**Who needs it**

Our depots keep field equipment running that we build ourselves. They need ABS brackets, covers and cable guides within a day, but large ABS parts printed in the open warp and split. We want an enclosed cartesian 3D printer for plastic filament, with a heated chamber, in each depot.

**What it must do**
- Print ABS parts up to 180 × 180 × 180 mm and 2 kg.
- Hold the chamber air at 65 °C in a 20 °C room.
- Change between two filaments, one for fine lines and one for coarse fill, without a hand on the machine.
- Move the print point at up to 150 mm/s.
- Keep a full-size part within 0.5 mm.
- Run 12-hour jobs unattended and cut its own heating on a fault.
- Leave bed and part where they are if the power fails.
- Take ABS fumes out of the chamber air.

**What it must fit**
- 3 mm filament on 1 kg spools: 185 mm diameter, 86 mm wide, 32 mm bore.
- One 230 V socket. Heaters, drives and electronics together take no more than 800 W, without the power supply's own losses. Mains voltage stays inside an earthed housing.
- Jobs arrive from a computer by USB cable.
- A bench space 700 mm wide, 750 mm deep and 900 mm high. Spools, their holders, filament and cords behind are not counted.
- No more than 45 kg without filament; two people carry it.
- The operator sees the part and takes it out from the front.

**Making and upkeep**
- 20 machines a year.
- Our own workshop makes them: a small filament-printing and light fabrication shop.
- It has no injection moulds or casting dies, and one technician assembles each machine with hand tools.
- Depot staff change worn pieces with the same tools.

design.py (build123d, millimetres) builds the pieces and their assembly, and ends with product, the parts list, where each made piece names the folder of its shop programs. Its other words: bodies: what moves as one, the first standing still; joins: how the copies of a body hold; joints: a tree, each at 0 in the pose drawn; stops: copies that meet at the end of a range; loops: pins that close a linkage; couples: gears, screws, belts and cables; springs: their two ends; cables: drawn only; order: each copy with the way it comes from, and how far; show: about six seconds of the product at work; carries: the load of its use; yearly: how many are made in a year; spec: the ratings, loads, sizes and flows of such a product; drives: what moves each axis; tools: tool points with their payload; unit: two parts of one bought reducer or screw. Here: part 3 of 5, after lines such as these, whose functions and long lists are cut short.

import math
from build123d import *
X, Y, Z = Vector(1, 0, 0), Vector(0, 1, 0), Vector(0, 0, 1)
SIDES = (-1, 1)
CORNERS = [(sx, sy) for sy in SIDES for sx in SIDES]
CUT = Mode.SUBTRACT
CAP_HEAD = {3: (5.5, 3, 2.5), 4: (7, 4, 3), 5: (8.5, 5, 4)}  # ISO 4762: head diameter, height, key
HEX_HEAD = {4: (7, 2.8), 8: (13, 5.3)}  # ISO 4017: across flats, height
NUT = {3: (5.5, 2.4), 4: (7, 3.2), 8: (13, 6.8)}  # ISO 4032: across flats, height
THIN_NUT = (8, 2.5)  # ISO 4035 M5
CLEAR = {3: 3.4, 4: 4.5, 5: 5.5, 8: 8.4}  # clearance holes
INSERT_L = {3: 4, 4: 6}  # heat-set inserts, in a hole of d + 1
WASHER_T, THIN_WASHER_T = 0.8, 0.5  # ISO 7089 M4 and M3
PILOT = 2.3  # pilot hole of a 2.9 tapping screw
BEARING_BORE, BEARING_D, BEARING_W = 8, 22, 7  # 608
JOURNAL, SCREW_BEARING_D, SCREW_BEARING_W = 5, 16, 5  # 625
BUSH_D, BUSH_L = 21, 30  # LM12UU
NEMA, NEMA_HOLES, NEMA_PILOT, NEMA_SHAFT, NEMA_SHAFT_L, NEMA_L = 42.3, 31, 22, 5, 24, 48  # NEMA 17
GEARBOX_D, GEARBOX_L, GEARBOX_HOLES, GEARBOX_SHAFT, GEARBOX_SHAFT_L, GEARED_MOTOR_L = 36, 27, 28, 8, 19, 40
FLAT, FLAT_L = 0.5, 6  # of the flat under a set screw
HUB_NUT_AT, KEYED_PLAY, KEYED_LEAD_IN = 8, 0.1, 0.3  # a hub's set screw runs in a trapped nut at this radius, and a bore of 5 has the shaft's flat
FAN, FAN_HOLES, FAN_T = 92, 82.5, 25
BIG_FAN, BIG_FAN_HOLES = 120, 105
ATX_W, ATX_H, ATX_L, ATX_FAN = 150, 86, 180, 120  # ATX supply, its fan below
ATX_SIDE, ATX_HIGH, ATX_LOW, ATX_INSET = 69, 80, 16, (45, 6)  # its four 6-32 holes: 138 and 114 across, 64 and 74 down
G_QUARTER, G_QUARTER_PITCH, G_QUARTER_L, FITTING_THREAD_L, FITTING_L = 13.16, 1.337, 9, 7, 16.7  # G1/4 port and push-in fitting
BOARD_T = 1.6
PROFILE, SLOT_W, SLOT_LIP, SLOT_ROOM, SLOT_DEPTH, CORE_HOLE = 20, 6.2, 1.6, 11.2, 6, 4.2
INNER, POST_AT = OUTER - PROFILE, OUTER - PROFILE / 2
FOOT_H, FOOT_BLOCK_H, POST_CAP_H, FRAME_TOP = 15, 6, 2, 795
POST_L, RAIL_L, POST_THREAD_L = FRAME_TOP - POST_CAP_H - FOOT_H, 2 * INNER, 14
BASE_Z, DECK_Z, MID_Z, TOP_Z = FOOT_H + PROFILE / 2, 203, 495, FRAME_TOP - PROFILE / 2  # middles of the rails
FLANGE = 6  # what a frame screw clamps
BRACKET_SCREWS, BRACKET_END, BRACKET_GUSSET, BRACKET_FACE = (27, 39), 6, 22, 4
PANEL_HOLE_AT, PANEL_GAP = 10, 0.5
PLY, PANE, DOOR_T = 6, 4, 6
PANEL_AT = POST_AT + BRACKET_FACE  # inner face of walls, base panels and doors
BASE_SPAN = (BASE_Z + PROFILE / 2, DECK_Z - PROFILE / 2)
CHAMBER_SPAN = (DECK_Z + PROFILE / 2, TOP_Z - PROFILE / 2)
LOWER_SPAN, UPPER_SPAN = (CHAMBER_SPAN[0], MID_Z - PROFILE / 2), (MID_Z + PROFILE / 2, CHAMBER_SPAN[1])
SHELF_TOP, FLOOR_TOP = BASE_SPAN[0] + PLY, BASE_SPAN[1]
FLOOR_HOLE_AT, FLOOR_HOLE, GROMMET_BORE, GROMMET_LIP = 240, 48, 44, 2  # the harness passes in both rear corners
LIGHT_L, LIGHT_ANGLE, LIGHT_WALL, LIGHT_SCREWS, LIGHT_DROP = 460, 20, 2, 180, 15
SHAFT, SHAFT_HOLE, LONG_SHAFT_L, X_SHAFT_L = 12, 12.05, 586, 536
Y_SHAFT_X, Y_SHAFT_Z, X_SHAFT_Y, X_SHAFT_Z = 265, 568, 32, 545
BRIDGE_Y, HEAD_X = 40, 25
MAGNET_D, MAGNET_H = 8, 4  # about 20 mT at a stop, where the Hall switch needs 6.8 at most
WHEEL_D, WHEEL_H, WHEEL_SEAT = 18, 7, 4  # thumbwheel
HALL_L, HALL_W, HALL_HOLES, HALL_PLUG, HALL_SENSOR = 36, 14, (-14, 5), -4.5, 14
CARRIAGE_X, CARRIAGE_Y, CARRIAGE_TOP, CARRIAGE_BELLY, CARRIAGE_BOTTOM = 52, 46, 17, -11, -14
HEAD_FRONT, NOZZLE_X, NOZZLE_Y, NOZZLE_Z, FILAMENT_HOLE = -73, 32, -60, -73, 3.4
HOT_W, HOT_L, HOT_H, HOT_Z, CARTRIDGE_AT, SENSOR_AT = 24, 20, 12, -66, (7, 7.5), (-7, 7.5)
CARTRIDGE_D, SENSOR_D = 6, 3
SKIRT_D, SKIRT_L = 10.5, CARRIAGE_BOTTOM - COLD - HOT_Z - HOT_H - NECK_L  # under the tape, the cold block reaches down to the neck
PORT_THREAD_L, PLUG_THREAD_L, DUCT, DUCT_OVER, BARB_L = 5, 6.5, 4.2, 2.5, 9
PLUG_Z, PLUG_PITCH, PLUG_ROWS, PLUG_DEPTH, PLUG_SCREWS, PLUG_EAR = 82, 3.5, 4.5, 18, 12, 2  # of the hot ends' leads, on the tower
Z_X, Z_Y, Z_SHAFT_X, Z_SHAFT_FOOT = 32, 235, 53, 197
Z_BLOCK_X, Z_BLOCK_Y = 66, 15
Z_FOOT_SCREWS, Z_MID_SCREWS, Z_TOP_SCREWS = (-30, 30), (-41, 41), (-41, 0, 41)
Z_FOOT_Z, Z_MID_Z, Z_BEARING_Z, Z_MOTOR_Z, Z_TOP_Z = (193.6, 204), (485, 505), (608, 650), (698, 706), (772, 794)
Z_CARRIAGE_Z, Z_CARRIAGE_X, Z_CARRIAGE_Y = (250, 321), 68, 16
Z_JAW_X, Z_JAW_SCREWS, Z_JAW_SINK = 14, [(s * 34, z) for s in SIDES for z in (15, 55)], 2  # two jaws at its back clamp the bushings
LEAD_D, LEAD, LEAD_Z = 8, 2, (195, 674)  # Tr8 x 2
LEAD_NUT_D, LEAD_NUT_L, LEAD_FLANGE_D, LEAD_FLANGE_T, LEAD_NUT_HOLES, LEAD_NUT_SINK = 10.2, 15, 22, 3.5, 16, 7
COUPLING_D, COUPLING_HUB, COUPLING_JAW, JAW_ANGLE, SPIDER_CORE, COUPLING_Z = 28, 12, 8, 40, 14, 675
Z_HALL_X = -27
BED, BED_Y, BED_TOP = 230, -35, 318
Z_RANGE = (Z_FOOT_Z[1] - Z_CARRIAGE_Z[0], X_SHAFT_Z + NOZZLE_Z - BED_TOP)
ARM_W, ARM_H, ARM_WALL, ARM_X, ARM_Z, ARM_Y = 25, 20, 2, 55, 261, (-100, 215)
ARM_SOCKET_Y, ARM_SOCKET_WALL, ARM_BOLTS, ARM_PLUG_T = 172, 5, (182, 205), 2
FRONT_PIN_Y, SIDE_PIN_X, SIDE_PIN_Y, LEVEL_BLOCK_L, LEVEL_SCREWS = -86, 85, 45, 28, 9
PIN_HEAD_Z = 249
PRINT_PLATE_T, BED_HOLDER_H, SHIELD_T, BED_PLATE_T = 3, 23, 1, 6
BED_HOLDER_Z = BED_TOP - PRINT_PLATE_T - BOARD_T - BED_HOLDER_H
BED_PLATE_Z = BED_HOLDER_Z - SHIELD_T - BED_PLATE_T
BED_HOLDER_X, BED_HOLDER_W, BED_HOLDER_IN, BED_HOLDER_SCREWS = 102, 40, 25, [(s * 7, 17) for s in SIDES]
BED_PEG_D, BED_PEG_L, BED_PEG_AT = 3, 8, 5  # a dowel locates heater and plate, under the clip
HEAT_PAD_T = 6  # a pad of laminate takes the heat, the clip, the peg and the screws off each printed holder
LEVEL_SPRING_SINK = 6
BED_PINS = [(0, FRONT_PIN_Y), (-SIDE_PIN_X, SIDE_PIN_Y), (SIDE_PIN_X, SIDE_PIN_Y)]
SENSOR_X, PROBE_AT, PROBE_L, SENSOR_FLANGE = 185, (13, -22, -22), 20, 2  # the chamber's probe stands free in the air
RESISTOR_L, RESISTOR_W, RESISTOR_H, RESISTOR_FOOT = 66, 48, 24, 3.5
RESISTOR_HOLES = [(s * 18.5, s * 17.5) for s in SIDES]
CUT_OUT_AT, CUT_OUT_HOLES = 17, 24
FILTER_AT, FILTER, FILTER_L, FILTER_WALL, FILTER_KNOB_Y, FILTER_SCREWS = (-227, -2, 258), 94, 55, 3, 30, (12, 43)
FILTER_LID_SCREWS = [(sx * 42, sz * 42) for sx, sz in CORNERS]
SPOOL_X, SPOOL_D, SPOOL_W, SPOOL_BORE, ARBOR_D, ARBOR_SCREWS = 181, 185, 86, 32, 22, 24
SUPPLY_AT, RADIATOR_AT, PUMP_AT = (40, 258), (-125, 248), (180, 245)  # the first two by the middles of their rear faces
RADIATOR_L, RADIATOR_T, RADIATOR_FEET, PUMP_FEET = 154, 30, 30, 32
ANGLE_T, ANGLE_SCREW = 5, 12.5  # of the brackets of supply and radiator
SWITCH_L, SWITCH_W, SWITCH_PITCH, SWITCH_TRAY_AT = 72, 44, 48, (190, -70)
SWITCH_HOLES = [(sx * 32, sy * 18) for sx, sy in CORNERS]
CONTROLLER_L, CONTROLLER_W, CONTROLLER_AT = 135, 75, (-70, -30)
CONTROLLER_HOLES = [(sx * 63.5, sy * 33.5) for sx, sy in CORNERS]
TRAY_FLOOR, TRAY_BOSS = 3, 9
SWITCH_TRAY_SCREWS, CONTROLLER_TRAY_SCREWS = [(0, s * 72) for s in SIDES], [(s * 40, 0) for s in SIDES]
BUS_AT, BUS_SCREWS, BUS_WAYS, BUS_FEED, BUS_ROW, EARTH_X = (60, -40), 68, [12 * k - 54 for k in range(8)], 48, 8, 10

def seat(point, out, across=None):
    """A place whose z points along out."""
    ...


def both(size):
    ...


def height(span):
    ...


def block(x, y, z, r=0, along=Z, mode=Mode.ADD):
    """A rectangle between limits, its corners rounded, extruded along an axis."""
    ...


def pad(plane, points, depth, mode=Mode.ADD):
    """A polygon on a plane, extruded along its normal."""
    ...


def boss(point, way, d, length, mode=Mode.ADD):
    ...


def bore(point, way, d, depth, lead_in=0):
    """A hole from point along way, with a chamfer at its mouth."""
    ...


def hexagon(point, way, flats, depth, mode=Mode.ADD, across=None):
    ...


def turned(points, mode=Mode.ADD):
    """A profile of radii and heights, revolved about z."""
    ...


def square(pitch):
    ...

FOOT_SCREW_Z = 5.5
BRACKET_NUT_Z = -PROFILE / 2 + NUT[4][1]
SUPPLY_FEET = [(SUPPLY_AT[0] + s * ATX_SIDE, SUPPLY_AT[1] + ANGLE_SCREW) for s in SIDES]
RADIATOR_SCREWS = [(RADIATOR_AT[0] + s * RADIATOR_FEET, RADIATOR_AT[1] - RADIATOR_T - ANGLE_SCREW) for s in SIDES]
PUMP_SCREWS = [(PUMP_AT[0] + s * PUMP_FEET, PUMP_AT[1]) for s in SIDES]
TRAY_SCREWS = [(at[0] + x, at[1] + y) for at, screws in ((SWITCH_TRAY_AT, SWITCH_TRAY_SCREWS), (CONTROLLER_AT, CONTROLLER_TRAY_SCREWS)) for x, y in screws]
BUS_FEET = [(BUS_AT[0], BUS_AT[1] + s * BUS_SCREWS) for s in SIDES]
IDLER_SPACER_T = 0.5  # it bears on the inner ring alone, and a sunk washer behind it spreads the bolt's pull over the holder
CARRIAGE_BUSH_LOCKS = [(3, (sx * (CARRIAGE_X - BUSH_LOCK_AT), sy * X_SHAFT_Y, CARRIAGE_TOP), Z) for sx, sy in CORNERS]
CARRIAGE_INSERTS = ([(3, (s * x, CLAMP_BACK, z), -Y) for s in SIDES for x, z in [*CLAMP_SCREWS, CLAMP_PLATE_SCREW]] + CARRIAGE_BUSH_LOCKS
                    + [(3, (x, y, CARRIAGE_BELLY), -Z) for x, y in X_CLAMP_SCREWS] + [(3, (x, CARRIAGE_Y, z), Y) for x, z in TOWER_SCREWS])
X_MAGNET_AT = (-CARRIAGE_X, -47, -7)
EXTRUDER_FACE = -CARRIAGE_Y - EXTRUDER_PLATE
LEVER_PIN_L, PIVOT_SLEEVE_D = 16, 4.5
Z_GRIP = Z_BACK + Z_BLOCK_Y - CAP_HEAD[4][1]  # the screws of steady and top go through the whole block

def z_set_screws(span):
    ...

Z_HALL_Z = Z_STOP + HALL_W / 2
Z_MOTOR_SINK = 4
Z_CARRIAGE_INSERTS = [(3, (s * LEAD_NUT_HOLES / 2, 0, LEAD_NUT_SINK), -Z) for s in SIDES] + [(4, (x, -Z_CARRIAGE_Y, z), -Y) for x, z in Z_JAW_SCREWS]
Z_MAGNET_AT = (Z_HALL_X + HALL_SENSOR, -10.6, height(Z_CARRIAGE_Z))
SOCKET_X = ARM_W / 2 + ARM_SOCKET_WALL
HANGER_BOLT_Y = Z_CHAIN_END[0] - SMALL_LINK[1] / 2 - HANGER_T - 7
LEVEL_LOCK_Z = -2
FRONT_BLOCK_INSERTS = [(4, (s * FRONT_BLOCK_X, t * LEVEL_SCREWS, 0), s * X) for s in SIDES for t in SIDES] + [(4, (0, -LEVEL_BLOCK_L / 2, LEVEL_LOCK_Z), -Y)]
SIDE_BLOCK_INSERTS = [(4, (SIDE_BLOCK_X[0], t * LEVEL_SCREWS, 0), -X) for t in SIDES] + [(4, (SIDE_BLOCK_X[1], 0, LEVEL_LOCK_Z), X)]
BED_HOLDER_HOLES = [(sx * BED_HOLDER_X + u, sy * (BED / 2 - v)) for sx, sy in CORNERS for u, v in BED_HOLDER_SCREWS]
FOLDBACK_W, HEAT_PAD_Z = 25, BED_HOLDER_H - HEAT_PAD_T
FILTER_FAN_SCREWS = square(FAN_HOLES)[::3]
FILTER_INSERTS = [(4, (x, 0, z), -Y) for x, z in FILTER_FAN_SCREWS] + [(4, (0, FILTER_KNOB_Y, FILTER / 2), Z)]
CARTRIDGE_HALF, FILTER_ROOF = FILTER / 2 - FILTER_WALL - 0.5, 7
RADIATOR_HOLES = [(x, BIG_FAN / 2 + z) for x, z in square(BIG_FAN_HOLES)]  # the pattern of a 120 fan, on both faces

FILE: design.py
def board_tray(length, width, holes, screws):
    with BuildPart() as tray:
        block(both(length / 2), both(width / 2), (0, TRAY_FLOOR), 4)
        with Locations(*[(x, y, 0) for x, y in holes]):
            Cylinder(3.5, TRAY_BOSS, align=(Align.CENTER, Align.CENTER, Align.MIN))
            Cylinder(PILOT / 2, TRAY_BOSS, align=(Align.CENTER, Align.CENTER, Align.MIN), mode=CUT)
        for x, y in screws:
            bore((x, y, 0), Z, CLEAR[4], TRAY_FLOOR)
    return tray.part


SWITCH_ROWS = [k * SWITCH_PITCH for k in range(-2, 3)]


def make_switch_tray():
    return board_tray(5 * SWITCH_PITCH, SWITCH_L + 4, [(y + row, x) for row in SWITCH_ROWS for x, y in SWITCH_HOLES], [(y, x) for x, y in SWITCH_TRAY_SCREWS])


def make_controller_tray():
    return board_tray(CONTROLLER_L + 4, CONTROLLER_W + 4, CONTROLLER_HOLES, CONTROLLER_TRAY_SCREWS)


def bare_board(length, width, holes):
    with BuildPart() as board:
        block(both(length / 2), both(width / 2), (0, BOARD_T), 1)
        for x, y in holes:
            bore((x, y, 0), Z, 3.2, BOARD_T)
    return board.part


def make_switch_board():
    return bare_board(SWITCH_L, SWITCH_W, SWITCH_HOLES)


def make_hall_board():
    return bare_board(HALL_L, HALL_W, [(x, 0) for x in HALL_HOLES])


# ================================================================ bought parts
def socket_screw(d, length, head, high, key):
    c = 0.12 * d
    with BuildPart() as screw:
        turned([(0, -length), (d / 2 - c, -length), (d / 2, c - length), (d / 2, 0), (head / 2, 0), (head / 2, 0.9 * high), (0.45 * head, high), (0, high)])
        hexagon((0, 0, high), -Z, key, 0.55 * high, CUT)
    return screw.part


def make_cap_screw(m, length):
    return socket_screw(m, length, *CAP_HEAD[m])


CASE_THREAD, CASE_PITCH, CASE_SCREW_L, EARTH_SCREW_L = 3.5, 0.794, 9.5, 6.4  # 6-32 UNC, 3/8 and 1/4 long


def make_case_screw(length):
    return socket_screw(CASE_THREAD, length, 5.7, 3.5, 2.8)


def make_hex_bolt(m, length):
    with BuildPart() as bolt:
        boss((0, 0, 0), -Z, m, length)
        hexagon((0, 0, 0), Z, *HEX_HEAD[m])
    return bolt.part


def make_set_screw(m, length):
    with BuildPart() as screw:
        turned([(0, -length), (0.38 * m, -length), (m / 2, 0.12 * m - length), (m / 2, 0), (0, 0)])
        hexagon((0, 0, 0), -Z, m / 2, 1.5, CUT)
    return screw.part


def make_tapping_screw():
    length = 9.5
    with BuildPart() as screw:
        turned([(0, -length), (0.3, -length), (1.45, 2.3 - length), (1.45, 0), (2.75, 0), (2.75, 1.4), (1.8, 2.4), (0, 2.4)])
        block(both(1.4), both(0.35), (1.2, 2.4), mode=CUT)
        block(both(0.35), both(1.4), (1.2, 2.4), mode=CUT)
    return screw.part


def make_nut(m, collar=0):
    with BuildPart() as nut:
        hexagon((0, 0, 0), Z, *NUT[m])
        if collar:
            boss((0, 0, NUT[m][1]), Z, 0.94 * NUT[m][0], collar)
        bore((0, 0, 0), Z, m, 10)
    return nut.part


def make_thin_nut():
    with BuildPart() as nut:
        hexagon((0, 0, 0), Z, *THIN_NUT)
        bore((0, 0, 0), Z, 5, THIN_NUT[1])
    return nut.part


def ring(inside, outside, z0, z1):
    with BuildPart() as sleeve:
        boss((0, 0, z0), Z, outside, z1 - z0)
        bore((0, 0, z0), Z, inside, z1 - z0)
    return sleeve.part


def make_slot_nut():
    """Slides along x; its shoulders bear on the lips at z = 0."""
    with BuildPart() as nut:
        pad(Plane.YZ.offset(-5), [(-2.9, 1.3), (-2.9, 0), (-5, 0), (-5, -2.1), (-4, -3.1), (4, -3.1), (5, -2.1), (5, 0), (2.9, 0), (2.9, 1.3)], 10)
        bore((0, 0, 1.3), -Z, 4, 5)
    return nut.part


def make_magnet():
    with BuildPart() as magnet:
        boss((0, 0, 0), Z, MAGNET_D, MAGNET_H)
    return magnet.part


def dowel(d, length):
    with BuildPart() as pin:
        boss((0, 0, 0), Z, d, length)
    return pin.part


def make_lever_pin():
    return dowel(BEARING_BORE, LEVER_PIN_L)


def make_bed_peg():
    return dowel(BED_PEG_D, BED_PEG_L)


def nema_section(z, length, corner):
    h = NEMA / 2
    pad(Plane.XY.offset(z), [(sx * u, sy * v) for sx, sy, order in ((1, 1, 1), (-1, 1, -1), (-1, -1, 1), (1, -1, -1)) for u, v in [(h, h - corner), (h - corner, h)][::order]], length)


MOTOR_CAP = 9


def make_motor_front():
    """Origin on the flange; the shaft points along +z."""
    with BuildPart() as cap:
        nema_section(-MOTOR_CAP, MOTOR_CAP, 3.5)
        boss((0, 0, 0), Z, NEMA_PILOT, 2)
        bore((0, 0, 2), -Z, NEMA_SHAFT + 0.1, 20)
        for x, y in square(NEMA_HOLES):
            bore((x, y, 0), -Z, 3, 4.5)
    return cap.part


def make_motor_stator():
    with BuildPart() as stator:
        nema_section(MOTOR_CAP - NEMA_L, NEMA_L - 2 * MOTOR_CAP, 6)
    return stator.part


def make_motor_back():
    with BuildPart() as cap:
        nema_section(-NEMA_L, MOTOR_CAP, 3.5)
        block(both(8), (-NEMA / 2 - 5, -NEMA / 2), (1 - NEMA_L, MOTOR_CAP - 1 - NEMA_L))  # socket of the lead
        bore((0, 0, -NEMA_L), Z, 9, 2)
    return cap.part


def d_shaft(d, length, root):
    with BuildPart() as rod:
        boss((0, 0, -root), Z, d, length + root)
        block((d / 2 - FLAT, d), both(d), (4, length), mode=CUT)
    return rod.part


def make_motor_shaft():
    return d_shaft(NEMA_SHAFT, NEMA_SHAFT_L, MOTOR_CAP - 0.1)


def make_gearbox():
    with BuildPart() as gearbox:
        boss((0, 0, 0), -Z, GEARBOX_D, GEARBOX_L - 6)
        nema_section(-GEARBOX_L, 6, 3.5)
        boss((0, 0, 0), Z, NEMA_PILOT, 2)
        bore((0, 0, 2), -Z, GEARBOX_SHAFT + 0.1, 12)
        for x, y in square(GEARBOX_HOLES / math.sqrt(2)):
            bore((x, y, 0), -Z, 3, 5)
    return gearbox.part


GEARED_BACK = -GEARBOX_L - GEARED_MOTOR_L
MOTOR_TIES = square(NEMA_HOLES)[1:3]  # the cooler's long screws take the place of these two of the motor's four tie screws


def make_geared_motor():
    with BuildPart() as motor:
        nema_section(GEARED_BACK, GEARED_MOTOR_L, 3.5)
        block(both(8), (NEMA / 2, NEMA / 2 + 5), (GEARED_BACK + 1, GEARED_BACK + 8))  # socket of the lead
        for x, y in MOTOR_TIES:
            bore((x, y, GEARED_BACK), Z, CLEAR[3], GEARED_MOTOR_L - MOTOR_CAP)
            bore((x, y, GEARED_BACK), Z, 3, GEARED_MOTOR_L)  # M3 in the front cap
    return motor.part


def make_gearbox_shaft():
    return d_shaft(GEARBOX_SHAFT, GEARBOX_SHAFT_L, 9.9)


def make_lead_screw():
    """Both journals lie under the thread's root of 5.5, so the nut runs on from either end; the lower shoulder carries the bed."""
    r, crest, c, length = JOURNAL / 2 + 0.004, LEAD_D / 2 - 0.02, 0.5, height(LEAD_Z)
    low, high = Z_FOOT_Z[1] - LEAD_Z[0], Z_BEARING_Z[1] - SCREW_BEARING_W - 1 - LEAD_Z[0]
    with BuildPart() as screw:
        turned([(0, 0), (r - c, 0), (r, c), (r, low), (crest, low), (crest, high), (r, high), (r, length - c), (r - c, length), (0, length)])
        block((JOURNAL / 2 - FLAT, JOURNAL), both(JOURNAL), (length - COUPLING_HUB, length), mode=CUT)
    return screw.part


def make_lead_nut():
    """Origin on the seat of its flange."""
    with BuildPart() as nut:
        boss((0, 0, 0), -Z, LEAD_FLANGE_D, LEAD_FLANGE_T)
        boss((0, 0, 0), Z, LEAD_NUT_D, LEAD_NUT_L - LEAD_FLANGE_T)
        bore((0, 0, -LEAD_FLANGE_T), Z, LEAD_D + 0.1, LEAD_NUT_L)
        for s in SIDES:
            bore((s * LEAD_NUT_HOLES / 2, 0, 0), -Z, CLEAR[3], LEAD_FLANGE_T)
    return nut.part


def make_barb():
    """M5, for a hose of 4 x 2.5."""
    with BuildPart() as barb:
        turned([(1, -4), (2.5, -4), (2.5, 0), (1.4, 0), (1.4, BARB_L - 4), (1.7, BARB_L - 4), (1.3, BARB_L), (1, BARB_L)])
        hexagon((0, 0, 0), Z, 7, 3)
        bore((0, 0, 0), Z, 2, 3)
    return barb.part


def make_push_in_fitting():
    """G1/4, for a tube of 4; its collet holds the tube without a clamp."""
    with BuildPart() as fitting:
        boss((0, 0, 0), -Z, G_QUARTER, FITTING_THREAD_L)
        hexagon((0, 0, 0), Z, 16, 5.5)
        boss((0, 0, 0), Z, 9.8, FITTING_L - 2.2)
        boss((0, 0, 0), Z, 7, FITTING_L)
        bore((0, 0, FITTING_L), -Z, 4.1, 15)
        bore((0, 0, -FITTING_THREAD_L), Z, 3, FITTING_THREAD_L + 2)
    return fitting.part


def make_head_plug():
    """Origin on the tower. The chain's leads end in its upper row; each hot end has a keyed plug of four poles in the lower one."""
    with BuildPart() as plug:
        block(both(5), (-PLUG_EAR, 0), both(PLUG_SCREWS + 4), 2, Y)
        block(both(4 * PLUG_PITCH + 1), (-PLUG_DEPTH + 8, 0), both(2 * PLUG_ROWS - 0.5))
        block(both(4 * PLUG_PITCH), (-PLUG_DEPTH, 0), (1, 2 * PLUG_ROWS - 1))
        for s in SIDES:
            block((s * 0.3, s * 4 * PLUG_PITCH), (-PLUG_DEPTH, 0), (1 - 2 * PLUG_ROWS, -1))
            bore((0, 0, s * PLUG_SCREWS), -Y, 3.2, PLUG_EAR)
    return plug.part


def cartridge(d, length):
    with BuildPart() as rod:
        boss((0, 0, 0), Z, d - 0.04, length)
    return rod.part


def fan_guard(hub, reach, spokes, start=45):
    """The motor's plate and its struts, on the face z = 0."""
    boss((0, 0, 0), Z, hub, 3)
    with PolarLocations(reach / 2, spokes, start):
        Box(reach, 2.4, 3, align=(Align.CENTER, Align.CENTER, Align.MIN))
    boss((0, 0, 0), Z, 8, 14)


def make_heater_fan_frame():
    """A round shroud with four ears; nine tapered struts end in ribs on its rim."""
    with BuildPart() as frame:
        boss((0, 0, 0), Z, FAN + 1, FAN_T)
        with PolarLocations(FAN_HOLES / math.sqrt(2), 4, 45):
            Cylinder(4.5, FAN_T, align=(Align.CENTER, Align.CENTER, Align.MIN))
            Box(14, 9, FAN_T, align=(Align.MAX, Align.CENTER, Align.MIN))
        bore((0, 0, 0), Z, FAN - 5, FAN_T)
        fan_guard(40, FAN / 2 - 1, 9, 90)
        with BuildSketch() as star:
            with PolarLocations(0, 9, 90):
                Polygon((18, -5.5), (34, -1), (34, 1), (18, 5.5), align=None)
        extrude(star.sketch, 3)
        with PolarLocations(FAN / 2, 9, 90):
            Cylinder(1.8, FAN_T, align=(Align.CENTER, Align.CENTER, Align.MIN))
        for x, y in square(FAN_HOLES):
            bore((x, y, 0), Z, 4.3, FAN_T)
    return frame.part


def box_fan_frame(size, holes, rings=()):
    with BuildPart() as frame:
        block(both(size / 2), both(size / 2), (0, FAN_T), 5)
        bore((0, 0, 0), Z, size - 5, FAN_T)
        for d in rings:
            boss((0, 0, 0), Z, d, 3)
            bore((0, 0, 0), Z, d - 3, 3)
        fan_guard(0.42 * size, size / 2 - 1, 4)
        for x, y in square(holes):
            bore((x, y, 0), Z, 4.3, FAN_T)
    return frame.part


def make_filter_fan_frame():
    return box_fan_frame(FAN, FAN_HOLES)


def make_radiator_fan_frame():
    return box_fan_frame(BIG_FAN, BIG_FAN_HOLES, (100, 84, 68))  # the rings keep a finger out at the open back


def impeller(size, blades):
    hub, tip, mid = 0.2 * size, size / 2 - 5, FAN_T / 2 + 1
    with BuildPart() as wheel:
        boss((0, 0, 4), Z, 2 * hub, FAN_T - 6)
        for k in range(blades):
            a = math.radians(360 * k / blades)
            out, side = Vector(math.cos(a), math.sin(a), 0), Vector(-math.sin(a), math.cos(a), 0)
            chord = side * math.cos(math.radians(35)) + Z * math.sin(math.radians(35))
            outline = [(hub - 3, -5), (tip - 2, -0.12 * size), (tip + 0.5, 0), (tip - 3, 0.14 * size), (0.75 * tip, 0.13 * size), (hub - 3, 6)]
            pad(Plane(origin=(0, 0, mid), x_dir=out, z_dir=out.cross(chord)), outline, 1)
        bore((0, 0, 4), Z, 8.1, 10.1)
    return wheel.part


def make_heater_impeller():
    return impeller(FAN, 9)


def make_filter_impeller():
    return impeller(FAN, 11)


def make_radiator_impeller():
    return impeller(BIG_FAN, 7)


def make_resistor():
    """Origin in the middle of its foot, which lies on y = 0; a stud at each end."""
    with BuildPart() as resistor:
        block(both(RESISTOR_W / 2), (0, RESISTOR_FOOT), both(RESISTOR_L / 2))
        block(both(13.5), (0, RESISTOR_H), both(RESISTOR_L / 2), 1)
        for x in (-9, -4.5, 0, 4.5, 9):
            block((x - 1, x + 1), (RESISTOR_H - 2.5, RESISTOR_H), both(RESISTOR_L / 2), mode=CUT)
        for s in SIDES:
            boss((0, RESISTOR_H / 2, s * RESISTOR_L / 2), s * Z, 4, 11)
            hexagon((0, RESISTOR_H / 2, s * (RESISTOR_L / 2 + 4)), s * Z, 7, 3)
        for x, z in RESISTOR_HOLES:
            for s in SIDES:
                bore((x, 0, s * z), Y, CLEAR[4], RESISTOR_FOOT)
    return resistor.part


CUT_OUT_LUG = 1


def make_cut_out():
    with BuildPart() as switch:
        block(both(CUT_OUT_HOLES / 2 + 4), both(4), (0, CUT_OUT_LUG), 3.9)
        boss((0, 0, 0), Z, 17, 4.5)
        boss((0, 0, 0), Z, 15, 11)
        for s in SIDES:
            block((s * 4.2, s * 5), both(3.15), (11, 20))
            bore((s * CUT_OUT_HOLES / 2, 0, 0), Z, CLEAR[3], CUT_OUT_LUG)
    return switch.part


def make_carbon_cartridge():
    with BuildPart() as pack:
        block(both(CARTRIDGE_HALF), (FILTER_WALL, FILTER_L - 0.5), (FILTER_WALL - FILTER / 2, FILTER / 2 - FILTER_ROOF - 0.5), 20, Y)
    return pack.part


def make_foldback_clip():
    """Grips z = 0 to the bed's top; its mouth opens toward +y."""
    grip, t, back, reach, spread, bite = HEAT_PAD_T + BOARD_T + PRINT_PLATE_T, 0.4, -3, 9, 2.5, 0.15
    with BuildPart() as clip:
        inside = [(reach, bite), (reach - 1.5, bite), (back, -spread), (back, grip + spread), (reach - 1.5, grip - bite), (reach, grip - bite)]
        outside = [(reach, grip + t), (reach - 1.5, grip + t), (back - t, grip + spread + t + 0.1), (back - t, -spread - t - 0.1), (reach - 1.5, -t), (reach, -t)]
        pad(Plane.YZ.offset(-FOLDBACK_W / 2), inside + outside, FOLDBACK_W)
        for z in (-0.9, grip + 0.9):
            boss((-FOLDBACK_W / 2, reach - 0.5, z), X, 1.6, FOLDBACK_W)
    return clip.part


def make_led_strip():
    with BuildPart() as strip:
        block(both(5), (-0.6, 0), both(LIGHT_L / 2 - 5))
        with Locations(*[(0, -1.2, k * 20) for k in range(-10, 11)]):
            Box(5, 1.4, 5)
    return strip.part


SPOOL_FLANGE, SPOOL_CORE, WINDING_D = 4, 80, 165


def make_spool():
    r, f = SPOOL_D / 2, SPOOL_FLANGE
    with BuildPart() as spool:
        turned([(SPOOL_BORE / 2, 0), (r, 0), (r, f), (SPOOL_CORE / 2, f), (SPOOL_CORE / 2, SPOOL_W - f), (r, SPOOL_W - f), (r, SPOOL_W), (SPOOL_BORE / 2, SPOOL_W)])
        for z in (0, SPOOL_W - f):
            bore((SPOOL_CORE / 2 + 6, -14, z), Z, 7, f)
    return spool.part

def make_filament():
    return ring(SPOOL_CORE, WINDING_D, SPOOL_FLANGE, SPOOL_W - SPOOL_FLANGE)


SUPPLY_SCREWS = [(-ATX_SIDE, ATX_HIGH), (ATX_SIDE, ATX_HIGH), (-ATX_SIDE, ATX_LOW)]  # the fourth hole is the earth lug's alone
INLET_AT = (35, 30)


def make_supply():
    """Origin under the middle of its ATX face, which looks toward +y."""
    x, z = INLET_AT
    with BuildPart() as supply:
        block(both(ATX_W / 2), (-ATX_L, 0), (0, ATX_H), 2, Y)
        with Locations(*[(-52 + 8 * i, 0, 15 + 8 * k) for i in range(8) for k in range(8)]):
            Box(6, 4, 6, mode=CUT)  # vents
        block((x - 15, x + 15), (0, 3), (z - 11, z + 11), 2, Y)  # inlet, with the cord's plug in it
        block((x - 11, x + 11), (0, 19), (z - 8, z + 8), 3, Y)
        block((x - 10, x + 10), (0, 4), (z + 25, z + 39), 1, Y)  # mains switch
        bore((0, -ATX_L / 2, 0), Z, ATX_FAN, 2)  # fan guard
        boss((-40, -ATX_L, 30), -Y, 26, 4)  # grommet of the leads
        for u, v in [*SUPPLY_SCREWS, ATX_INSET]:
            bore((u, 0, v), -Y, CASE_THREAD, 7)
    return supply.part


RADIATOR_PORTS = [(RADIATOR_L / 2 - 12, BIG_FAN / 2 + s * 30) for s in SIDES]


def make_radiator():
    """Origin under the middle of the face that carries the fan."""
    with BuildPart() as radiator:
        block(both(RADIATOR_L / 2), (-RADIATOR_T, 0), (0, BIG_FAN), 3)
        with Locations(*[(0, -RADIATOR_T / 2, BIG_FAN / 2 + 9 * k) for k in range(-5, 6)]):
            Box(98, RADIATOR_T, 6.5, mode=CUT)  # air passes between the tubes
        for x, z in RADIATOR_PORTS:
            bore((x, -RADIATOR_T, z), Y, G_QUARTER, G_QUARTER_L)
        for x, z in RADIATOR_HOLES:
            bore((x, 0, z), -Y, 4, 7)
            bore((x, -RADIATOR_T, z), Y, 4, 7)
    return radiator.part


PUMP, PUMP_FOOT, PUMP_H, PUMP_PORTS, TANK_H = 52, 4, 42, [(s * 12, 28) for s in SIDES], 40


def make_pump():
    with BuildPart() as pump:
        block(both(PUMP_FEET + 7), both(12), (0, PUMP_FOOT), 4)
        block(both(PUMP / 2), both(PUMP / 2), (0, PUMP_H), 4)
        for s, (x, z) in zip(SIDES, PUMP_PORTS):
            bore((x, -PUMP / 2, z), Y, G_QUARTER, G_QUARTER_L)
            bore((s * PUMP_FEET, 0, 0), Z, CLEAR[4], PUMP_FOOT)
    return pump.part


def make_reservoir():
    """It stands at the open back, where its level is seen and a bottle's spout reaches its cap."""
    r, top = PUMP / 2 - 1, PUMP_H + TANK_H
    with BuildPart() as tank:
        turned([(r - 2, PUMP_H), (r, PUMP_H), (r, top), (9, top), (9, top + 6), (0, top + 6), (0, top - 2), (r - 2, top - 2)])
    return tank.part


DRIVER_X = [-48 + 19 * k for k in range(5)]
USB_END, USB_Z = -CONTROLLER_L / 2 - 32, 7


def make_controller():
    """With five plug-in drivers, their motor plugs, the screw terminals, the sensor plugs, the 5 V outputs and USB."""
    with BuildPart() as board:
        block(both(CONTROLLER_L / 2), both(CONTROLLER_W / 2), (0, BOARD_T), 2)
        for x in DRIVER_X:
            block((x - 7.6, x + 7.6), (6, 26), (BOARD_T, 13))
            block((x - 4.5, x + 4.5), (11.5, 20.5), (13, 19))
            block((x - 6, x + 6), (30, 35), (BOARD_T, 10))
        block((-55, 5), (-36, -27), (BOARD_T, 13))
        block((12, 55), (-35, -29), (BOARD_T, 9))
        block((-7, 7), (-16, -2), (BOARD_T, 3))
        block((24, 58), (-18, -12), (BOARD_T, 9))
        block((-CONTROLLER_L / 2 - 1, -CONTROLLER_L / 2 + 10), (-6, 6), (BOARD_T, 12.6))
        block((USB_END, -CONTROLLER_L / 2 - 1), (-7, 7), (USB_Z - 6, USB_Z + 6), 2, X)  # the data cable's plug, in its socket
        for x in (-45, -33):
            boss((x, -12, BOARD_T), Z, 8, 11)
        for x, y in CONTROLLER_HOLES:
            bore((x, y, 0), Z, 3.2, BOARD_T)
    return board.part


BUS_FOOT, BUS_H, BUS_STUD_H = 4, 20, 12


def make_bus():
    """Two rows, 12 V and ground, each with an M6 stud for the feed and eight screw terminals."""
    with BuildPart() as bus:
        block(both(16), both(BUS_SCREWS + 7), (0, BUS_FOOT), 3)
        block(both(16), both(BUS_SCREWS - 8), (0, BUS_H))
        with Locations(*[(s * BUS_ROW, y, BUS_H) for s in SIDES for y in BUS_WAYS]):
            Cylinder(3.5, 8, mode=CUT)
        for s in SIDES:
            boss((s * BUS_ROW, BUS_FEED, BUS_H), Z, 6, BUS_STUD_H)
            hexagon((s * BUS_ROW, BUS_FEED, BUS_H), Z, 10, 7)
            bore((0, s * BUS_SCREWS, 0), Z, CLEAR[4], BUS_FOOT)
    return bus.part


LUG_L, LUG_T = 16, 2


def make_earth_lug():
    with BuildPart() as lug:
        boss((0, 0, 0), Z, 9, LUG_T)
        block((0, LUG_L), both(2), (0, LUG_T))
        bore((0, 0, 0), Z, 4.3, LUG_T)
    return lug.part


def make_chamber_sensor():
    return cartridge(SENSOR_D, PROBE_L)


def make_washer(inside, outside, thickness):
    return ring(inside, outside, 0, thickness)


def make_insert(m):
    return ring(m, m + 1, -INSERT_L[m], 0)


def make_bearing_outer_ring():
    return ring(13.1, BEARING_D, 0, BEARING_W)


def make_bearing_inner_ring():
    return ring(BEARING_BORE, 12.5, 0, BEARING_W)


def make_screw_bearing_outer_ring():
    return ring(9.1, SCREW_BEARING_D, 0, SCREW_BEARING_W)


def make_screw_bearing_inner_ring():
    return ring(JOURNAL, 8.5, 0, SCREW_BEARING_W)


def make_linear_bushing():
    return ring(SHAFT + 0.04, BUSH_D, 0, BUSH_L)


def make_idler_spacer():
    return ring(CLEAR[8], 12, 0, IDLER_SPACER_T)


def make_grommet():
    """Origin on the floor's underside."""
    r, hole, lip = GROMMET_BORE / 2, FLOOR_HOLE / 2, GROMMET_LIP
    with BuildPart() as grommet:
        turned([(r, -lip), (hole + lip, -lip), (hole + lip, 0), (hole, 0), (hole, PLY), (hole + lip, PLY), (hole + lip, PLY + lip), (r, PLY + lip)])
    return grommet.part


def make_pivot_sleeve():
    return ring(3.2, PIVOT_SLEEVE_D, 0, EXTRUDER_FACE - HEAD_FRONT)


def make_barrel_sleeve():
    return ring(SKIRT_D + 0.05, SKIRT_D + 0.6, -SKIRT_L, 0)


def make_cartridge_heater():
    return cartridge(CARTRIDGE_D, HOT_L)


def make_thermistor():
    return cartridge(SENSOR_D, HOT_L)


# ================================================================ layout, in the order of assembly
places, bodies, joins, groups, joints, profiles = {}, {"frame": []}, [], [], [], []


def axis_of(place, direction=Z):
    """A direction of a place, in the product's frame."""
    way = (place * Pos(direction)).position - place.position
    return Vector(*[round(v, 6) for v in way])


def point_of(place, point=(0, 0, 0)):
    return [round(v, 3) for v in (place * Pos(point)).position]


class Stage:
    """Pieces that are put together in one place: the frame, or a unit on the bench."""

    def __init__(self, body="frame"):
        self.body, self.steps, self.first = body, [], None

    def copy(self, piece, place, body=None):
        places.setdefault(piece, []).append(place)
        name = f"{piece}-{len(places[piece])}"
        bodies.setdefault(body or self.body, []).append(name)
        self.first = self.first or name
        return name

    def step(self, names, way=None, travel=20, **how):
        self.steps.append({"put": names, **({"from": list(way), "travel": travel} if way and self.steps else {}), **how})

    def put(self, piece, place, way=None, travel=20, body=None, **how):
        name = self.copy(piece, place, body)
        self.step([name], way, travel, **how)
        return name

    def axial(self, piece, seats, travel=10, sense=1, body=None):
        """Copies that each come along their own z."""
        names, ways = [self.copy(piece, place, body) for place in seats], {}
        for name, place in zip(names, seats):
            ways.setdefault(tuple(sense * axis_of(place)), []).append(name)
        for way, batch in ways.items():
            self.step(batch, way, travel)
        return names

    def add(self, unit, way=None, travel=20, **how):
        groups.append({"group": f"{unit.first} unit", "steps": unit.steps})
        self.step([f"@{unit.first} unit"], way, travel, **how)
        self.first = self.first or f"{unit.first} and more"
        return unit.first

    def screws(self, m, length, seats, body=None, travel=0):
        return self.axial(f"Cap screw M{m}x{length}", seats, travel or length + 2, body=body)

    def tapping(self, seats, body=None, travel=12):
        return self.axial("Tapping screw", seats, travel, body=body)

    def set_screw(self, m, length, tip, body=None):
        return self.axial(f"Set screw M{m}x{length}", [tip * Pos(0, 0, length)], length + 4, body=body)[0]

    def nuts(self, m, seats, body=None):
        return self.axial(f"Nut M{m}", seats, 9, body=body)

    def washered_nuts(self, seats):
        self.axial("Washer M4", seats, 50)
        self.axial("Nut M4", [place * Pos(0, 0, WASHER_T) for place in seats], 50)

    def slot_screws(self, seats, grip=FLANGE, travel=0):
        """M4 screws into nuts that were slid into the profiles beforehand."""
        for place in seats:
            spot = Vector(point_of(place, (0, 0, -grip - SLOT_LIP)))
            unit, start, along, length = next(p for p in profiles if abs(((spot - p[1]).cross(p[2])).length - PROFILE / 2 + SLOT_LIP) < 0.01 and 0 < (spot - p[1]).dot(p[2]) < p[3])
            if len(unit.steps) == 1:
                unit.step([], along, length)
            unit.steps[1]["put"].append(unit.copy("Slot nut", seat(spot, axis_of(place), along)))
        return self.screws(4, grip + 4, seats, travel=travel)

    def pressed(self, piece, place, host, way, travel, how="press"):
        name = self.put(piece, place, way, travel)
        joins.append([name, host, how])
        return name

    def bearing(self, place, host, inner_body, piece="Bearing", width=BEARING_W):
        """A ball bearing bonded into host; the place is its middle."""
        face = place * Pos(0, 0, -width / 2)
        outer, inner = self.copy(f"{piece} outer ring", face), self.copy(f"{piece} inner ring", face, inner_body)
        self.step([outer, inner], axis_of(place), 12)
        joins.append([outer, host, "glue"])
        return outer, inner

    def stepper(self, place, rotor_body, rotor_place=None):
        parts = [self.copy(piece, place) for piece in ("Motor front", "Motor stator", "Motor back")] + [self.copy("Motor shaft", rotor_place or place, rotor_body)]
        self.step(parts, -axis_of(place), 30)
        return parts[0], parts[3]

    def fan(self, frame, impeller, place, name, way):
        parts = [self.copy(frame, place), self.copy(impeller, place, name)]
        self.step(parts, way, 20)
        hinge(name, "frame", place)
        fans.append((name, parts))

    def thumb_screw(self, length, place, body=None, pulls=False):
        """One that pulls bears on its wheel; one that pushes has a nut under the wheel."""
        unit = Stage(body or self.body)
        unit.put("Thumbwheel", place)
        unit.put(f"Hex bolt M4x{length}", place * Pos(0, 0, WHEEL_SEAT), axis_of(place), length + 4)
        if not pulls:
            unit.axial("Nut M4", [place * Rot(180, 0, 0)], length)
        self.add(unit, axis_of(place), length + 2)

    def hall_board(self, place, screws=tuple((at, 0) for at in HALL_HOLES)):
        self.put("Hall board", place, axis_of(place), 10)
        self.tapping([place * Pos(x, y, BOARD_T) for x, y in screws])


def fitted(piece, place, inserts=(), body="frame"):
    """A printed piece on the bench, with its heat-set inserts."""
    unit = Stage(body)
    host = unit.put(piece, place)
    for m in sorted({m for m, _, _ in inserts}):
        names = unit.axial(f"Insert M{m}", [place * seat(mouth, out) for size, mouth, out in inserts if size == m], 8)
        joins.extend([name, host, "press"] for name in names)  # knurled and melted in
    return unit


def hub_with_nut(piece, place, z, sense, body):
    """A pulley or a coupling's hub on the bench, with the nut of its set screw dropped in."""
    unit = fitted(piece, place, body=body)
    unit.put("Nut M3", place * seat((HUB_NUT_AT, 0, z), -X, Z), sense * axis_of(place), 12)
    return unit


def hinge(name, on, place, **more):
    joints.append({"name": name, "type": "hinge", "on": on, "moves": name, "at": point_of(place), "axis": list(axis_of(place)), **more})


def slide(name, on, moves, at, axis, span):
    joints.append({"name": name, "type": "slide", "on": on, "moves": moves, "at": list(at), "axis": list(axis), "range": list(span)})


def profile(piece, start, along, length):
    unit = Stage()
    unit.put(piece, seat(start, along))
    profiles.append((unit, Vector(start), along, length))
    return unit


def bushings(unit, mouths, locks, wall):
    """Linear bushings, each pressed in at a place whose z points into the bore, and their set screws."""
    for place in mouths:
        unit.pressed("Linear bushing", place, unit.first, -axis_of(place), BUSH_L + 2)
    unit.axial(f"Set screw M3x{int(wall)}", [place * Pos(0, 0, int(wall) - wall) for place in locks])


def opening(normal, span):
    """The middle of an opening in a wall, and its four corners with z outward."""
    across = Z.cross(normal)
    corners = []
    for side, level in CORNERS:
        at = normal * POST_AT + across * side * INNER + Z * span[level > 0]
        corners.append(seat(at, normal, -side * across if side == level else -level * Z))
    return seat(normal * PANEL_AT + Z * sum(span) / 2, normal, across), corners


def level_corners(z, normal):
    return [seat((sx * INNER, sy * INNER, z), normal, -sx * X if sx * sy * normal.Z > 0 else -sy * Y) for sx, sy in CORNERS]


def bracket_seats(corners, screws):
    return [c * place for c in corners for at in screws for place in (seat((at, FLANGE, 0), Y), seat((FLANGE, at, 0), X))]


def panel_seats(corners, z):
    return [c * Pos(PANEL_HOLE_AT, PANEL_HOLE_AT, z) for c in corners]


def trap_seats(corners):
    return [c * seat((PANEL_HOLE_AT, PANEL_HOLE_AT, BRACKET_NUT_Z), -Z) for c in corners]


fans, main = [], Stage()

# ---------------------------------------------------------------- frame
main.add(profile("Post", (-POST_AT, -POST_AT, FOOT_H), Z, POST_L))
for normal, start, along, far in ((-Y, (-INNER, -POST_AT), X, (1, -1)), (X, (POST_AT, -INNER), Y, (1, 1)), (Y, (INNER, POST_AT), -X, (-1, 1)), (-X, (-POST_AT, INNER), -Y, None)):
    for z in (BASE_Z, DECK_Z, TOP_Z) + (MID_Z,) * (normal == Y):
        main.add(profile("Rail", (*start, z), along, RAIL_L), normal, 30)
    if far:
        main.add(profile("Post", (far[0] * POST_AT, far[1] * POST_AT, FOOT_H), Z, POST_L), along, 30)
POSTS = {(-1, -1): "Post-1", (1, -1): "Post-2", (1, 1): "Post-3", (-1, 1): "Post-4"}

base_openings = [opening(normal, BASE_SPAN) for normal in (-Y, X, -X, Y)]
walls = [("Side wall", *opening(X, CHAMBER_SPAN)), ("Side wall", *opening(-X, CHAMBER_SPAN)), ("Lower rear wall", *opening(Y, LOWER_SPAN)), ("Upper rear wall", *opening(Y, UPPER_SPAN))]
long_corners = opening(-Y, CHAMBER_SPAN)[1] + [c for _, _, corners in walls for c in corners]
short_corners = [c for _, corners in base_openings for c in corners]
shelf_corners, floor_corners, lid_corners = level_corners(BASE_Z, Z), level_corners(DECK_Z, -Z), level_corners(TOP_Z, Z)
for piece, corners, screws in (("Long bracket", long_corners, BRACKET_SCREWS), ("Short bracket", short_corners, BRACKET_SCREWS[:1]), ("Flat bracket", shelf_corners, BRACKET_SCREWS[:1])):
    main.axial(piece, corners, 25)
    for k in range(0, len(corners), 4):
        main.slot_screws(bracket_seats(corners[k:k + 4], screws))
main.nuts(4, trap_seats(long_corners[4:] + short_corners[:12] + shelf_corners))
for (sx, sy), post in POSTS.items():
    main.pressed("Post cap", seat((sx * POST_AT, sy * POST_AT, FRAME_TOP - POST_CAP_H), -Z), post, Z, 10, "glue")
main.axial("Foot block", [Pos(sx * POST_AT, sy * POST_AT, FOOT_H) for sx, sy in CORNERS], 10, -1)
main.axial("Foot", [Pos(sx * POST_AT, sy * POST_AT, 0) for sx, sy in CORNERS], 10, -1)
main.screws(5, 20, [seat((sx * POST_AT, sy * POST_AT, FOOT_SCREW_Z), -Z) for sx, sy in CORNERS])

# ---------------------------------------------------------------- shelf with supply, boards and cooling
shelf = Stage()
shelf.put("Shelf", Pos(0, 0, SHELF_TOP - PLY))
supply_at, radiator_at, pump_at, bus_at, switch_at, controller_at = (Pos(*at, SHELF_TOP) for at in (SUPPLY_AT, RADIATOR_AT, PUMP_AT, BUS_AT, SWITCH_TRAY_AT, CONTROLLER_AT))
supply = fitted("Supply", supply_at)
supply.axial("Supply bracket", [supply_at * Pos(s * ATX_SIDE, 0, 0) for s in SIDES], 10)
supply.axial("Case screw", [supply_at * seat((x, ANGLE_T, z), Y) for x, z in SUPPLY_SCREWS], 12)
supply_earth_at = supply_at * seat((ATX_INSET[0], 0, ATX_INSET[1]), Y, -X)
supply.put("Earth lug", supply_earth_at, Y)
supply.put("Earth screw", supply_earth_at * Pos(0, 0, LUG_T), Y)
shelf.add(supply, Z)
radiator = fitted("Radiator", radiator_at)
radiator.fan("Radiator fan frame", "Radiator impeller", radiator_at * seat((0, FAN_T, BIG_FAN / 2), -Y, X), "radiator fan", Y)
radiator.screws(4, 30, [radiator_at * seat((x, FAN_T, z), Y) for x, z in RADIATOR_HOLES])
radiator.put("Radiator bracket", radiator_at * Pos(0, -RADIATOR_T, 0), -Y)
radiator.screws(4, 10, [radiator_at * seat((x, -RADIATOR_T - ANGLE_T, z), -Y) for x, z in RADIATOR_HOLES[:2]])
radiator_fittings = [radiator_at * seat((x, -RADIATOR_T, z), -Y) for x, z in RADIATOR_PORTS]
radiator.axial("Push-in fitting", radiator_fittings)
shelf.add(radiator, Z)
shelf.step([shelf.copy("Pump", pump_at), shelf.copy("Reservoir", pump_at)], Z)
pump_fittings = [pump_at * seat((x, -PUMP / 2, z), -Y) for x, z in PUMP_PORTS]
shelf.axial("Push-in fitting", pump_fittings)
shelf.step([shelf.copy("Bus", bus_at), shelf.copy("Switch tray", switch_at * Rot(0, 0, 90)), shelf.copy("Controller tray", controller_at)], Z)
shelf_bolts = [(x, y, grip) for spots, grip in ((SUPPLY_FEET + RADIATOR_SCREWS, ANGLE_T), (PUMP_SCREWS, PUMP_FOOT), (BUS_FEET, BUS_FOOT), (TRAY_SCREWS, TRAY_FLOOR)) for x, y in spots]
shelf.screws(4, 16, [Pos(x, y, SHELF_TOP + grip) for x, y, grip in shelf_bolts])
shelf.washered_nuts([seat((x, y, SHELF_TOP - PLY), -Z) for x, y, _ in shelf_bolts])
shelf.axial("Switch board", [switch_at * Pos(0, row, TRAY_BOSS) for row in SWITCH_ROWS])
shelf.put("Controller", controller_at * Pos(0, 0, TRAY_BOSS), Z)
shelf.tapping([switch_at * Pos(x, y + row, TRAY_BOSS + BOARD_T) for row in SWITCH_ROWS for x, y in SWITCH_HOLES] + [controller_at * Pos(x, y, TRAY_BOSS + BOARD_T) for x, y in CONTROLLER_HOLES])
main.add(shelf, Z, FRAME_TOP)
main.axial("Washer M4", panel_seats(shelf_corners, PROFILE / 2 + PLY))
main.screws(4, 30, panel_seats(shelf_corners, PROFILE / 2 + PLY + WASHER_T))

floor = main.put("Chamber floor", Pos(0, 0, FLOOR_TOP - PLY), Z, FRAME_TOP - BASE_Z)
for s in SIDES:
    main.pressed("Grommet", Pos(s * FLOOR_HOLE_AT, FLOOR_HOLE_AT, FLOOR_TOP - PLY), floor, Z, 12, "snap")
main.axial("Flat bracket", floor_corners, 25, -1)
main.slot_screws(bracket_seats(floor_corners, BRACKET_SCREWS[:1]))
main.screws(4, 30, trap_seats(floor_corners))
main.washered_nuts(panel_seats(floor_corners, PROFILE / 2 + PLY))

# ---------------------------------------------------------------- air filter
filter_at = Pos(FILTER_AT)
air_filter = fitted("Filter box", filter_at, FILTER_INSERTS)
air_filter.put("Carbon cartridge", filter_at, Y, FILTER_L)
air_filter.put("Filter lid", filter_at * Pos(0, FILTER_L, 0), Y)
air_filter.tapping([filter_at * seat((x, FILTER_L + FILTER_WALL, z), Y) for x, z in FILTER_LID_SCREWS])
air_filter.thumb_screw(16, filter_at * Pos(0, FILTER_KNOB_Y, FILTER / 2 - FILTER_ROOF - 0.5 + 16 - WHEEL_SEAT))
air_filter.fan("Filter fan frame", "Filter impeller", filter_at * seat((0, -FAN_T, 0), Y, X), "filter fan", -Y)
air_filter.screws(4, 30, [filter_at * seat((x, -FAN_T, z), -Y) for x, z in FILTER_FAN_SCREWS])
main.add(air_filter, X, 20)
main.slot_screws([seat((FLANGE - INNER, FILTER_AT[1] + y, DECK_Z), X) for y in FILTER_SCREWS], travel=120)

# ---------------------------------------------------------------- Z unit and bed
z_at = {name: Pos(Z_X, Z_Y, span[0]) for name, span in dict(foot=Z_FOOT_Z, carriage=Z_CARRIAGE_Z, steady=Z_MID_Z, bearing=Z_BEARING_Z, motor=Z_MOTOR_Z, top=Z_TOP_Z).items()}
z_unit = fitted("Z foot", z_at["foot"])
joins.append([z_unit.bearing(Pos(Z_X, Z_Y, Z_FOOT_Z[1] - SCREW_BEARING_W / 2), "Z foot-1", "Z screw", "Screw bearing", SCREW_BEARING_W)[1], "Lead screw-1", "press"])
z_shafts = [z_unit.pressed("Guide shaft", Pos(Z_X + s * Z_SHAFT_X, Z_Y, Z_SHAFT_FOOT), "Z foot-1", Z, 15) for s in SIDES]

carriage = fitted("Bed carriage", z_at["carriage"], Z_CARRIAGE_INSERTS, "bed")
for s in SIDES:
    for z, way in zip(Z_CARRIAGE_Z, (Z, -Z)):
        carriage.pressed("Linear bushing", seat((Z_X + s * Z_SHAFT_X, Z_Y, z), way), carriage.first, -way, BUSH_L + 2, "clamp")
carriage.screws(4, 30, [z_at["carriage"] * seat((x, Z_CARRIAGE_Y - Z_JAW_SINK, z), Y) for x, z in Z_JAW_SCREWS])
carriage.pressed("Magnet", z_at["carriage"] * seat(Z_MAGNET_AT, -Z), carriage.first, Z, 6, "glue")
carriage.step([carriage.copy("Lead nut", z_at["carriage"] * Pos(0, 0, LEAD_NUT_SINK)), carriage.copy("Lead screw", Pos(Z_X, Z_Y, LEAD_Z[0]), "Z screw")], -Z, 440)
carriage.screws(3, 8, [z_at["carriage"] * seat((s * LEAD_NUT_HOLES / 2, 0, LEAD_NUT_SINK - LEAD_FLANGE_T), -Z) for s in SIDES])
level_blocks = []
for s in SIDES:
    arm_at = Pos(Z_X + s * ARM_X, 0, ARM_Z)
    arm = fitted("Bed arm", arm_at, body="bed")
    arm.pressed("Arm plug", arm_at * Pos(0, ARM_Y[0], 0), arm.first, -Y, 5, "glue")
    level_blocks.append(seat((Z_X + s * SIDE_PIN_X, SIDE_PIN_Y, ARM_Z), Z, s * X))
    arm.add(fitted("Side level block", level_blocks[-1], SIDE_BLOCK_INSERTS, "bed"), s * X)
    arm.screws(4, 30, [arm_at * seat((-s * ARM_W / 2, SIDE_PIN_Y + t * LEVEL_SCREWS, 0), -s * X) for t in SIDES])
    carriage.add(arm, -Y, 50)
    carriage.screws(4, 40, [arm_at * seat((s * SOCKET_X, y, 0), s * X) for y in ARM_BOLTS])
    carriage.nuts(4, [arm_at * seat((-s * SOCKET_X, y, 0), -s * X) for y in ARM_BOLTS])
hanger_at = Pos(Z_X - ARM_X - ARM_W / 2, HANGER_BOLT_Y, ARM_Z)
carriage.put("Chain hanger", hanger_at, -X)
carriage.screws(4, 35, [hanger_at * seat((-FLANGE, 0, 0), -X)])
carriage.nuts(4, [hanger_at * seat((ARM_W, 0, 0), X)])
level_blocks.append(seat((Z_X, FRONT_PIN_Y, ARM_Z), Z, -Y))
carriage.add(fitted("Front level block", Pos(Z_X, FRONT_PIN_Y, ARM_Z), FRONT_BLOCK_INSERTS, "bed"), -Y, 35)
carriage.screws(4, 30, [seat((Z_X + s * (ARM_X + ARM_W / 2), FRONT_PIN_Y + t * LEVEL_SCREWS, ARM_Z), s * X) for s in SIDES for t in SIDES])
carriage.axial("Bed spring", [place * Pos(0, 0, ARM_H / 2 - LEVEL_SPRING_SINK) for place in level_blocks])
carriage.axial("Thin nut M5", [Pos(Z_X + x, y, BED_PLATE_Z - THIN_NUT[1]) for x, y in BED_PINS])  # they lock the levelling pins in the bed plate

bed_at = Pos(Z_X, BED_Y, 0)
bed = fitted("Bed plate", bed_at * Pos(0, 0, BED_PLATE_Z), body="bed")
bed.put("Heat shield", bed_at * Pos(0, 0, BED_HOLDER_Z - SHIELD_T), Z)
bed_holders = [bed_at * seat((sx * BED_HOLDER_X, sy * BED / 2, BED_HOLDER_Z), Z, -sy * X) for sx, sy in CORNERS]
bed.axial("Bed holder", bed_holders)
pads = []
for place in bed_holders:
    heat_pad = fitted("Heat pad", place * Pos(0, 0, HEAT_PAD_Z), body="bed")
    heat_pad.pressed("Bed peg", place * Pos(0, BED_PEG_AT, BED_HOLDER_H - BED_PEG_L / 2), heat_pad.first, Z, 10)
    pads.append(bed.add(heat_pad, Z))
under_holders = [bed_at * seat((x, y, BED_PLATE_Z), -Z) for x, y in BED_HOLDER_HOLES]
bed.axial("Washer M3", under_holders)
bed.screws(3, 30, [place * Pos(0, 0, THIN_WASHER_T) for place in under_holders])
bed.pressed("Bed insulation", bed_at * Pos(0, 0, BED_HOLDER_Z), "Heat shield-1", Z, 30, "glue")
bed.put("Bed heater", bed_at * Pos(0, 0, BED_HOLDER_Z + BED_HOLDER_H), Z)
bed.put("Print plate", bed_at * Pos(0, 0, BED_TOP - PRINT_PLATE_T), Z)
for place, heat_pad in zip(bed_holders, pads):
    bed.pressed("Foldback clip", place * Pos(0, 0, HEAT_PAD_Z), heat_pad, -axis_of(place, Y), 15, "clamp")
carriage.add(bed, Z)
carriage.screws(5, 40, [seat((Z_X + x, y, PIN_HEAD_Z), -Z) for x, y in BED_PINS])
for place in level_blocks:
    carriage.thumb_screw(20, place * seat((2.5 + 20 - WHEEL_SEAT, 0, LEVEL_LOCK_Z), X))
z_unit.add(carriage, Z, LONG_SHAFT_L)

steady = fitted("Z steady", z_at["steady"])
steady.hall_board(z_at["steady"] * seat((Z_HALL_X, -Z_BLOCK_Y, Z_HALL_Z), -Y, X))
z_unit.add(steady, Z, 320)
upper = fitted("Z bearing block", z_at["bearing"], z_set_screws(Z_BEARING_Z))
joins.append([upper.bearing(Pos(Z_X, Z_Y, Z_BEARING_Z[1] - SCREW_BEARING_W / 2), upper.first, "Z screw", "Screw bearing", SCREW_BEARING_W)[1], "Lead screw-1", "press"])
z_unit.add(upper, Z, 190)
screw_hub_at, motor_hub_at = Pos(Z_X, Z_Y, COUPLING_Z), Pos(Z_X, Z_Y, COUPLING_Z + COUPLING_JAW) * Rot(0, 0, 60) * Rot(180, 0, 0)
z_unit.add(hub_with_nut("Screw hub", screw_hub_at, -COUPLING_HUB / 2, -1, "Z screw"), Z, 30)
z_unit.set_screw(3, 12, screw_hub_at * seat((JOURNAL / 2 - FLAT, 0, -COUPLING_HUB / 2), X), "Z screw")
z_unit.put("Spider", screw_hub_at, Z, 12, "Z screw")
z_drive = fitted("Z motor plate", z_at["motor"], z_set_screws(Z_MOTOR_Z))
z_motor_at = seat((Z_X, Z_Y, Z_MOTOR_Z[1]), -Z, X)
z_motor = z_drive.stepper(z_motor_at, "Z screw", z_motor_at * Rot(0, 0, -60))
z_drive.screws(3, 8, [z_motor_at * Pos(x, y, Z_MOTOR_SINK) for x, y in square(NEMA_HOLES)])
z_drive.add(hub_with_nut("Motor hub", motor_hub_at, -COUPLING_HUB / 2, -1, "Z screw"), -Z)
z_drive.set_screw(3, 12, motor_hub_at * seat((NEMA_SHAFT / 2 - FLAT, 0, -COUPLING_HUB / 2), X), "Z screw")
z_unit.add(z_drive, Z, 120)
for name, span in (("bearing", Z_BEARING_Z), ("motor", Z_MOTOR_Z)):
    z_unit.screws(3, 8, [z_at[name] * seat((out.X * (Z_SHAFT_X + SHAFT / 2 + 8), 0, mouth[2]), out) for _, mouth, out in z_set_screws(span)])
z_unit.put("Z top", z_at["top"], Z)
joins.extend([name, "Z top-1", "press"] for name in z_shafts)
main.add(z_unit, Z, FRAME_TOP - FLOOR_TOP)
main.slot_screws([seat((Z_X + x, INNER - FLANGE, DECK_Z), -Y) for x in Z_FOOT_SCREWS], travel=460)
main.slot_screws([seat((Z_X + x, INNER - Z_GRIP, z), -Y) for z, screws in ((MID_Z, Z_MID_SCREWS), (TOP_Z, Z_TOP_SCREWS)) for x in screws], Z_GRIP, 80)
slide("Z", "frame", "bed", (Z_X - Z_SHAFT_X, Z_Y, sum(Z_CARRIAGE_Z) / 2), Z, Z_RANGE)
hinge("Z screw", "frame", Pos(Z_X, Z_Y, Z_BEARING_Z[1]))

# ---------------------------------------------------------------- head
head_at = Pos(HEAD_X, BRIDGE_Y, X_SHAFT_Z)
head = fitted("Head carriage", head_at, CARRIAGE_INSERTS, "head")
bushings(head, [head_at * seat((sx * CARRIAGE_X, sy * X_SHAFT_Y, 0), -sx * X) for sx, sy in CORNERS],
         [head_at * seat(mouth, out) for _, mouth, out in CARRIAGE_BUSH_LOCKS], CARRIAGE_TOP - BUSH_D / 2)
head.pressed("Magnet", head_at * seat(X_MAGNET_AT, X), head.first, -X, 6, "glue")
extruder_drives, lever_springs, lever_stops = [], [], []
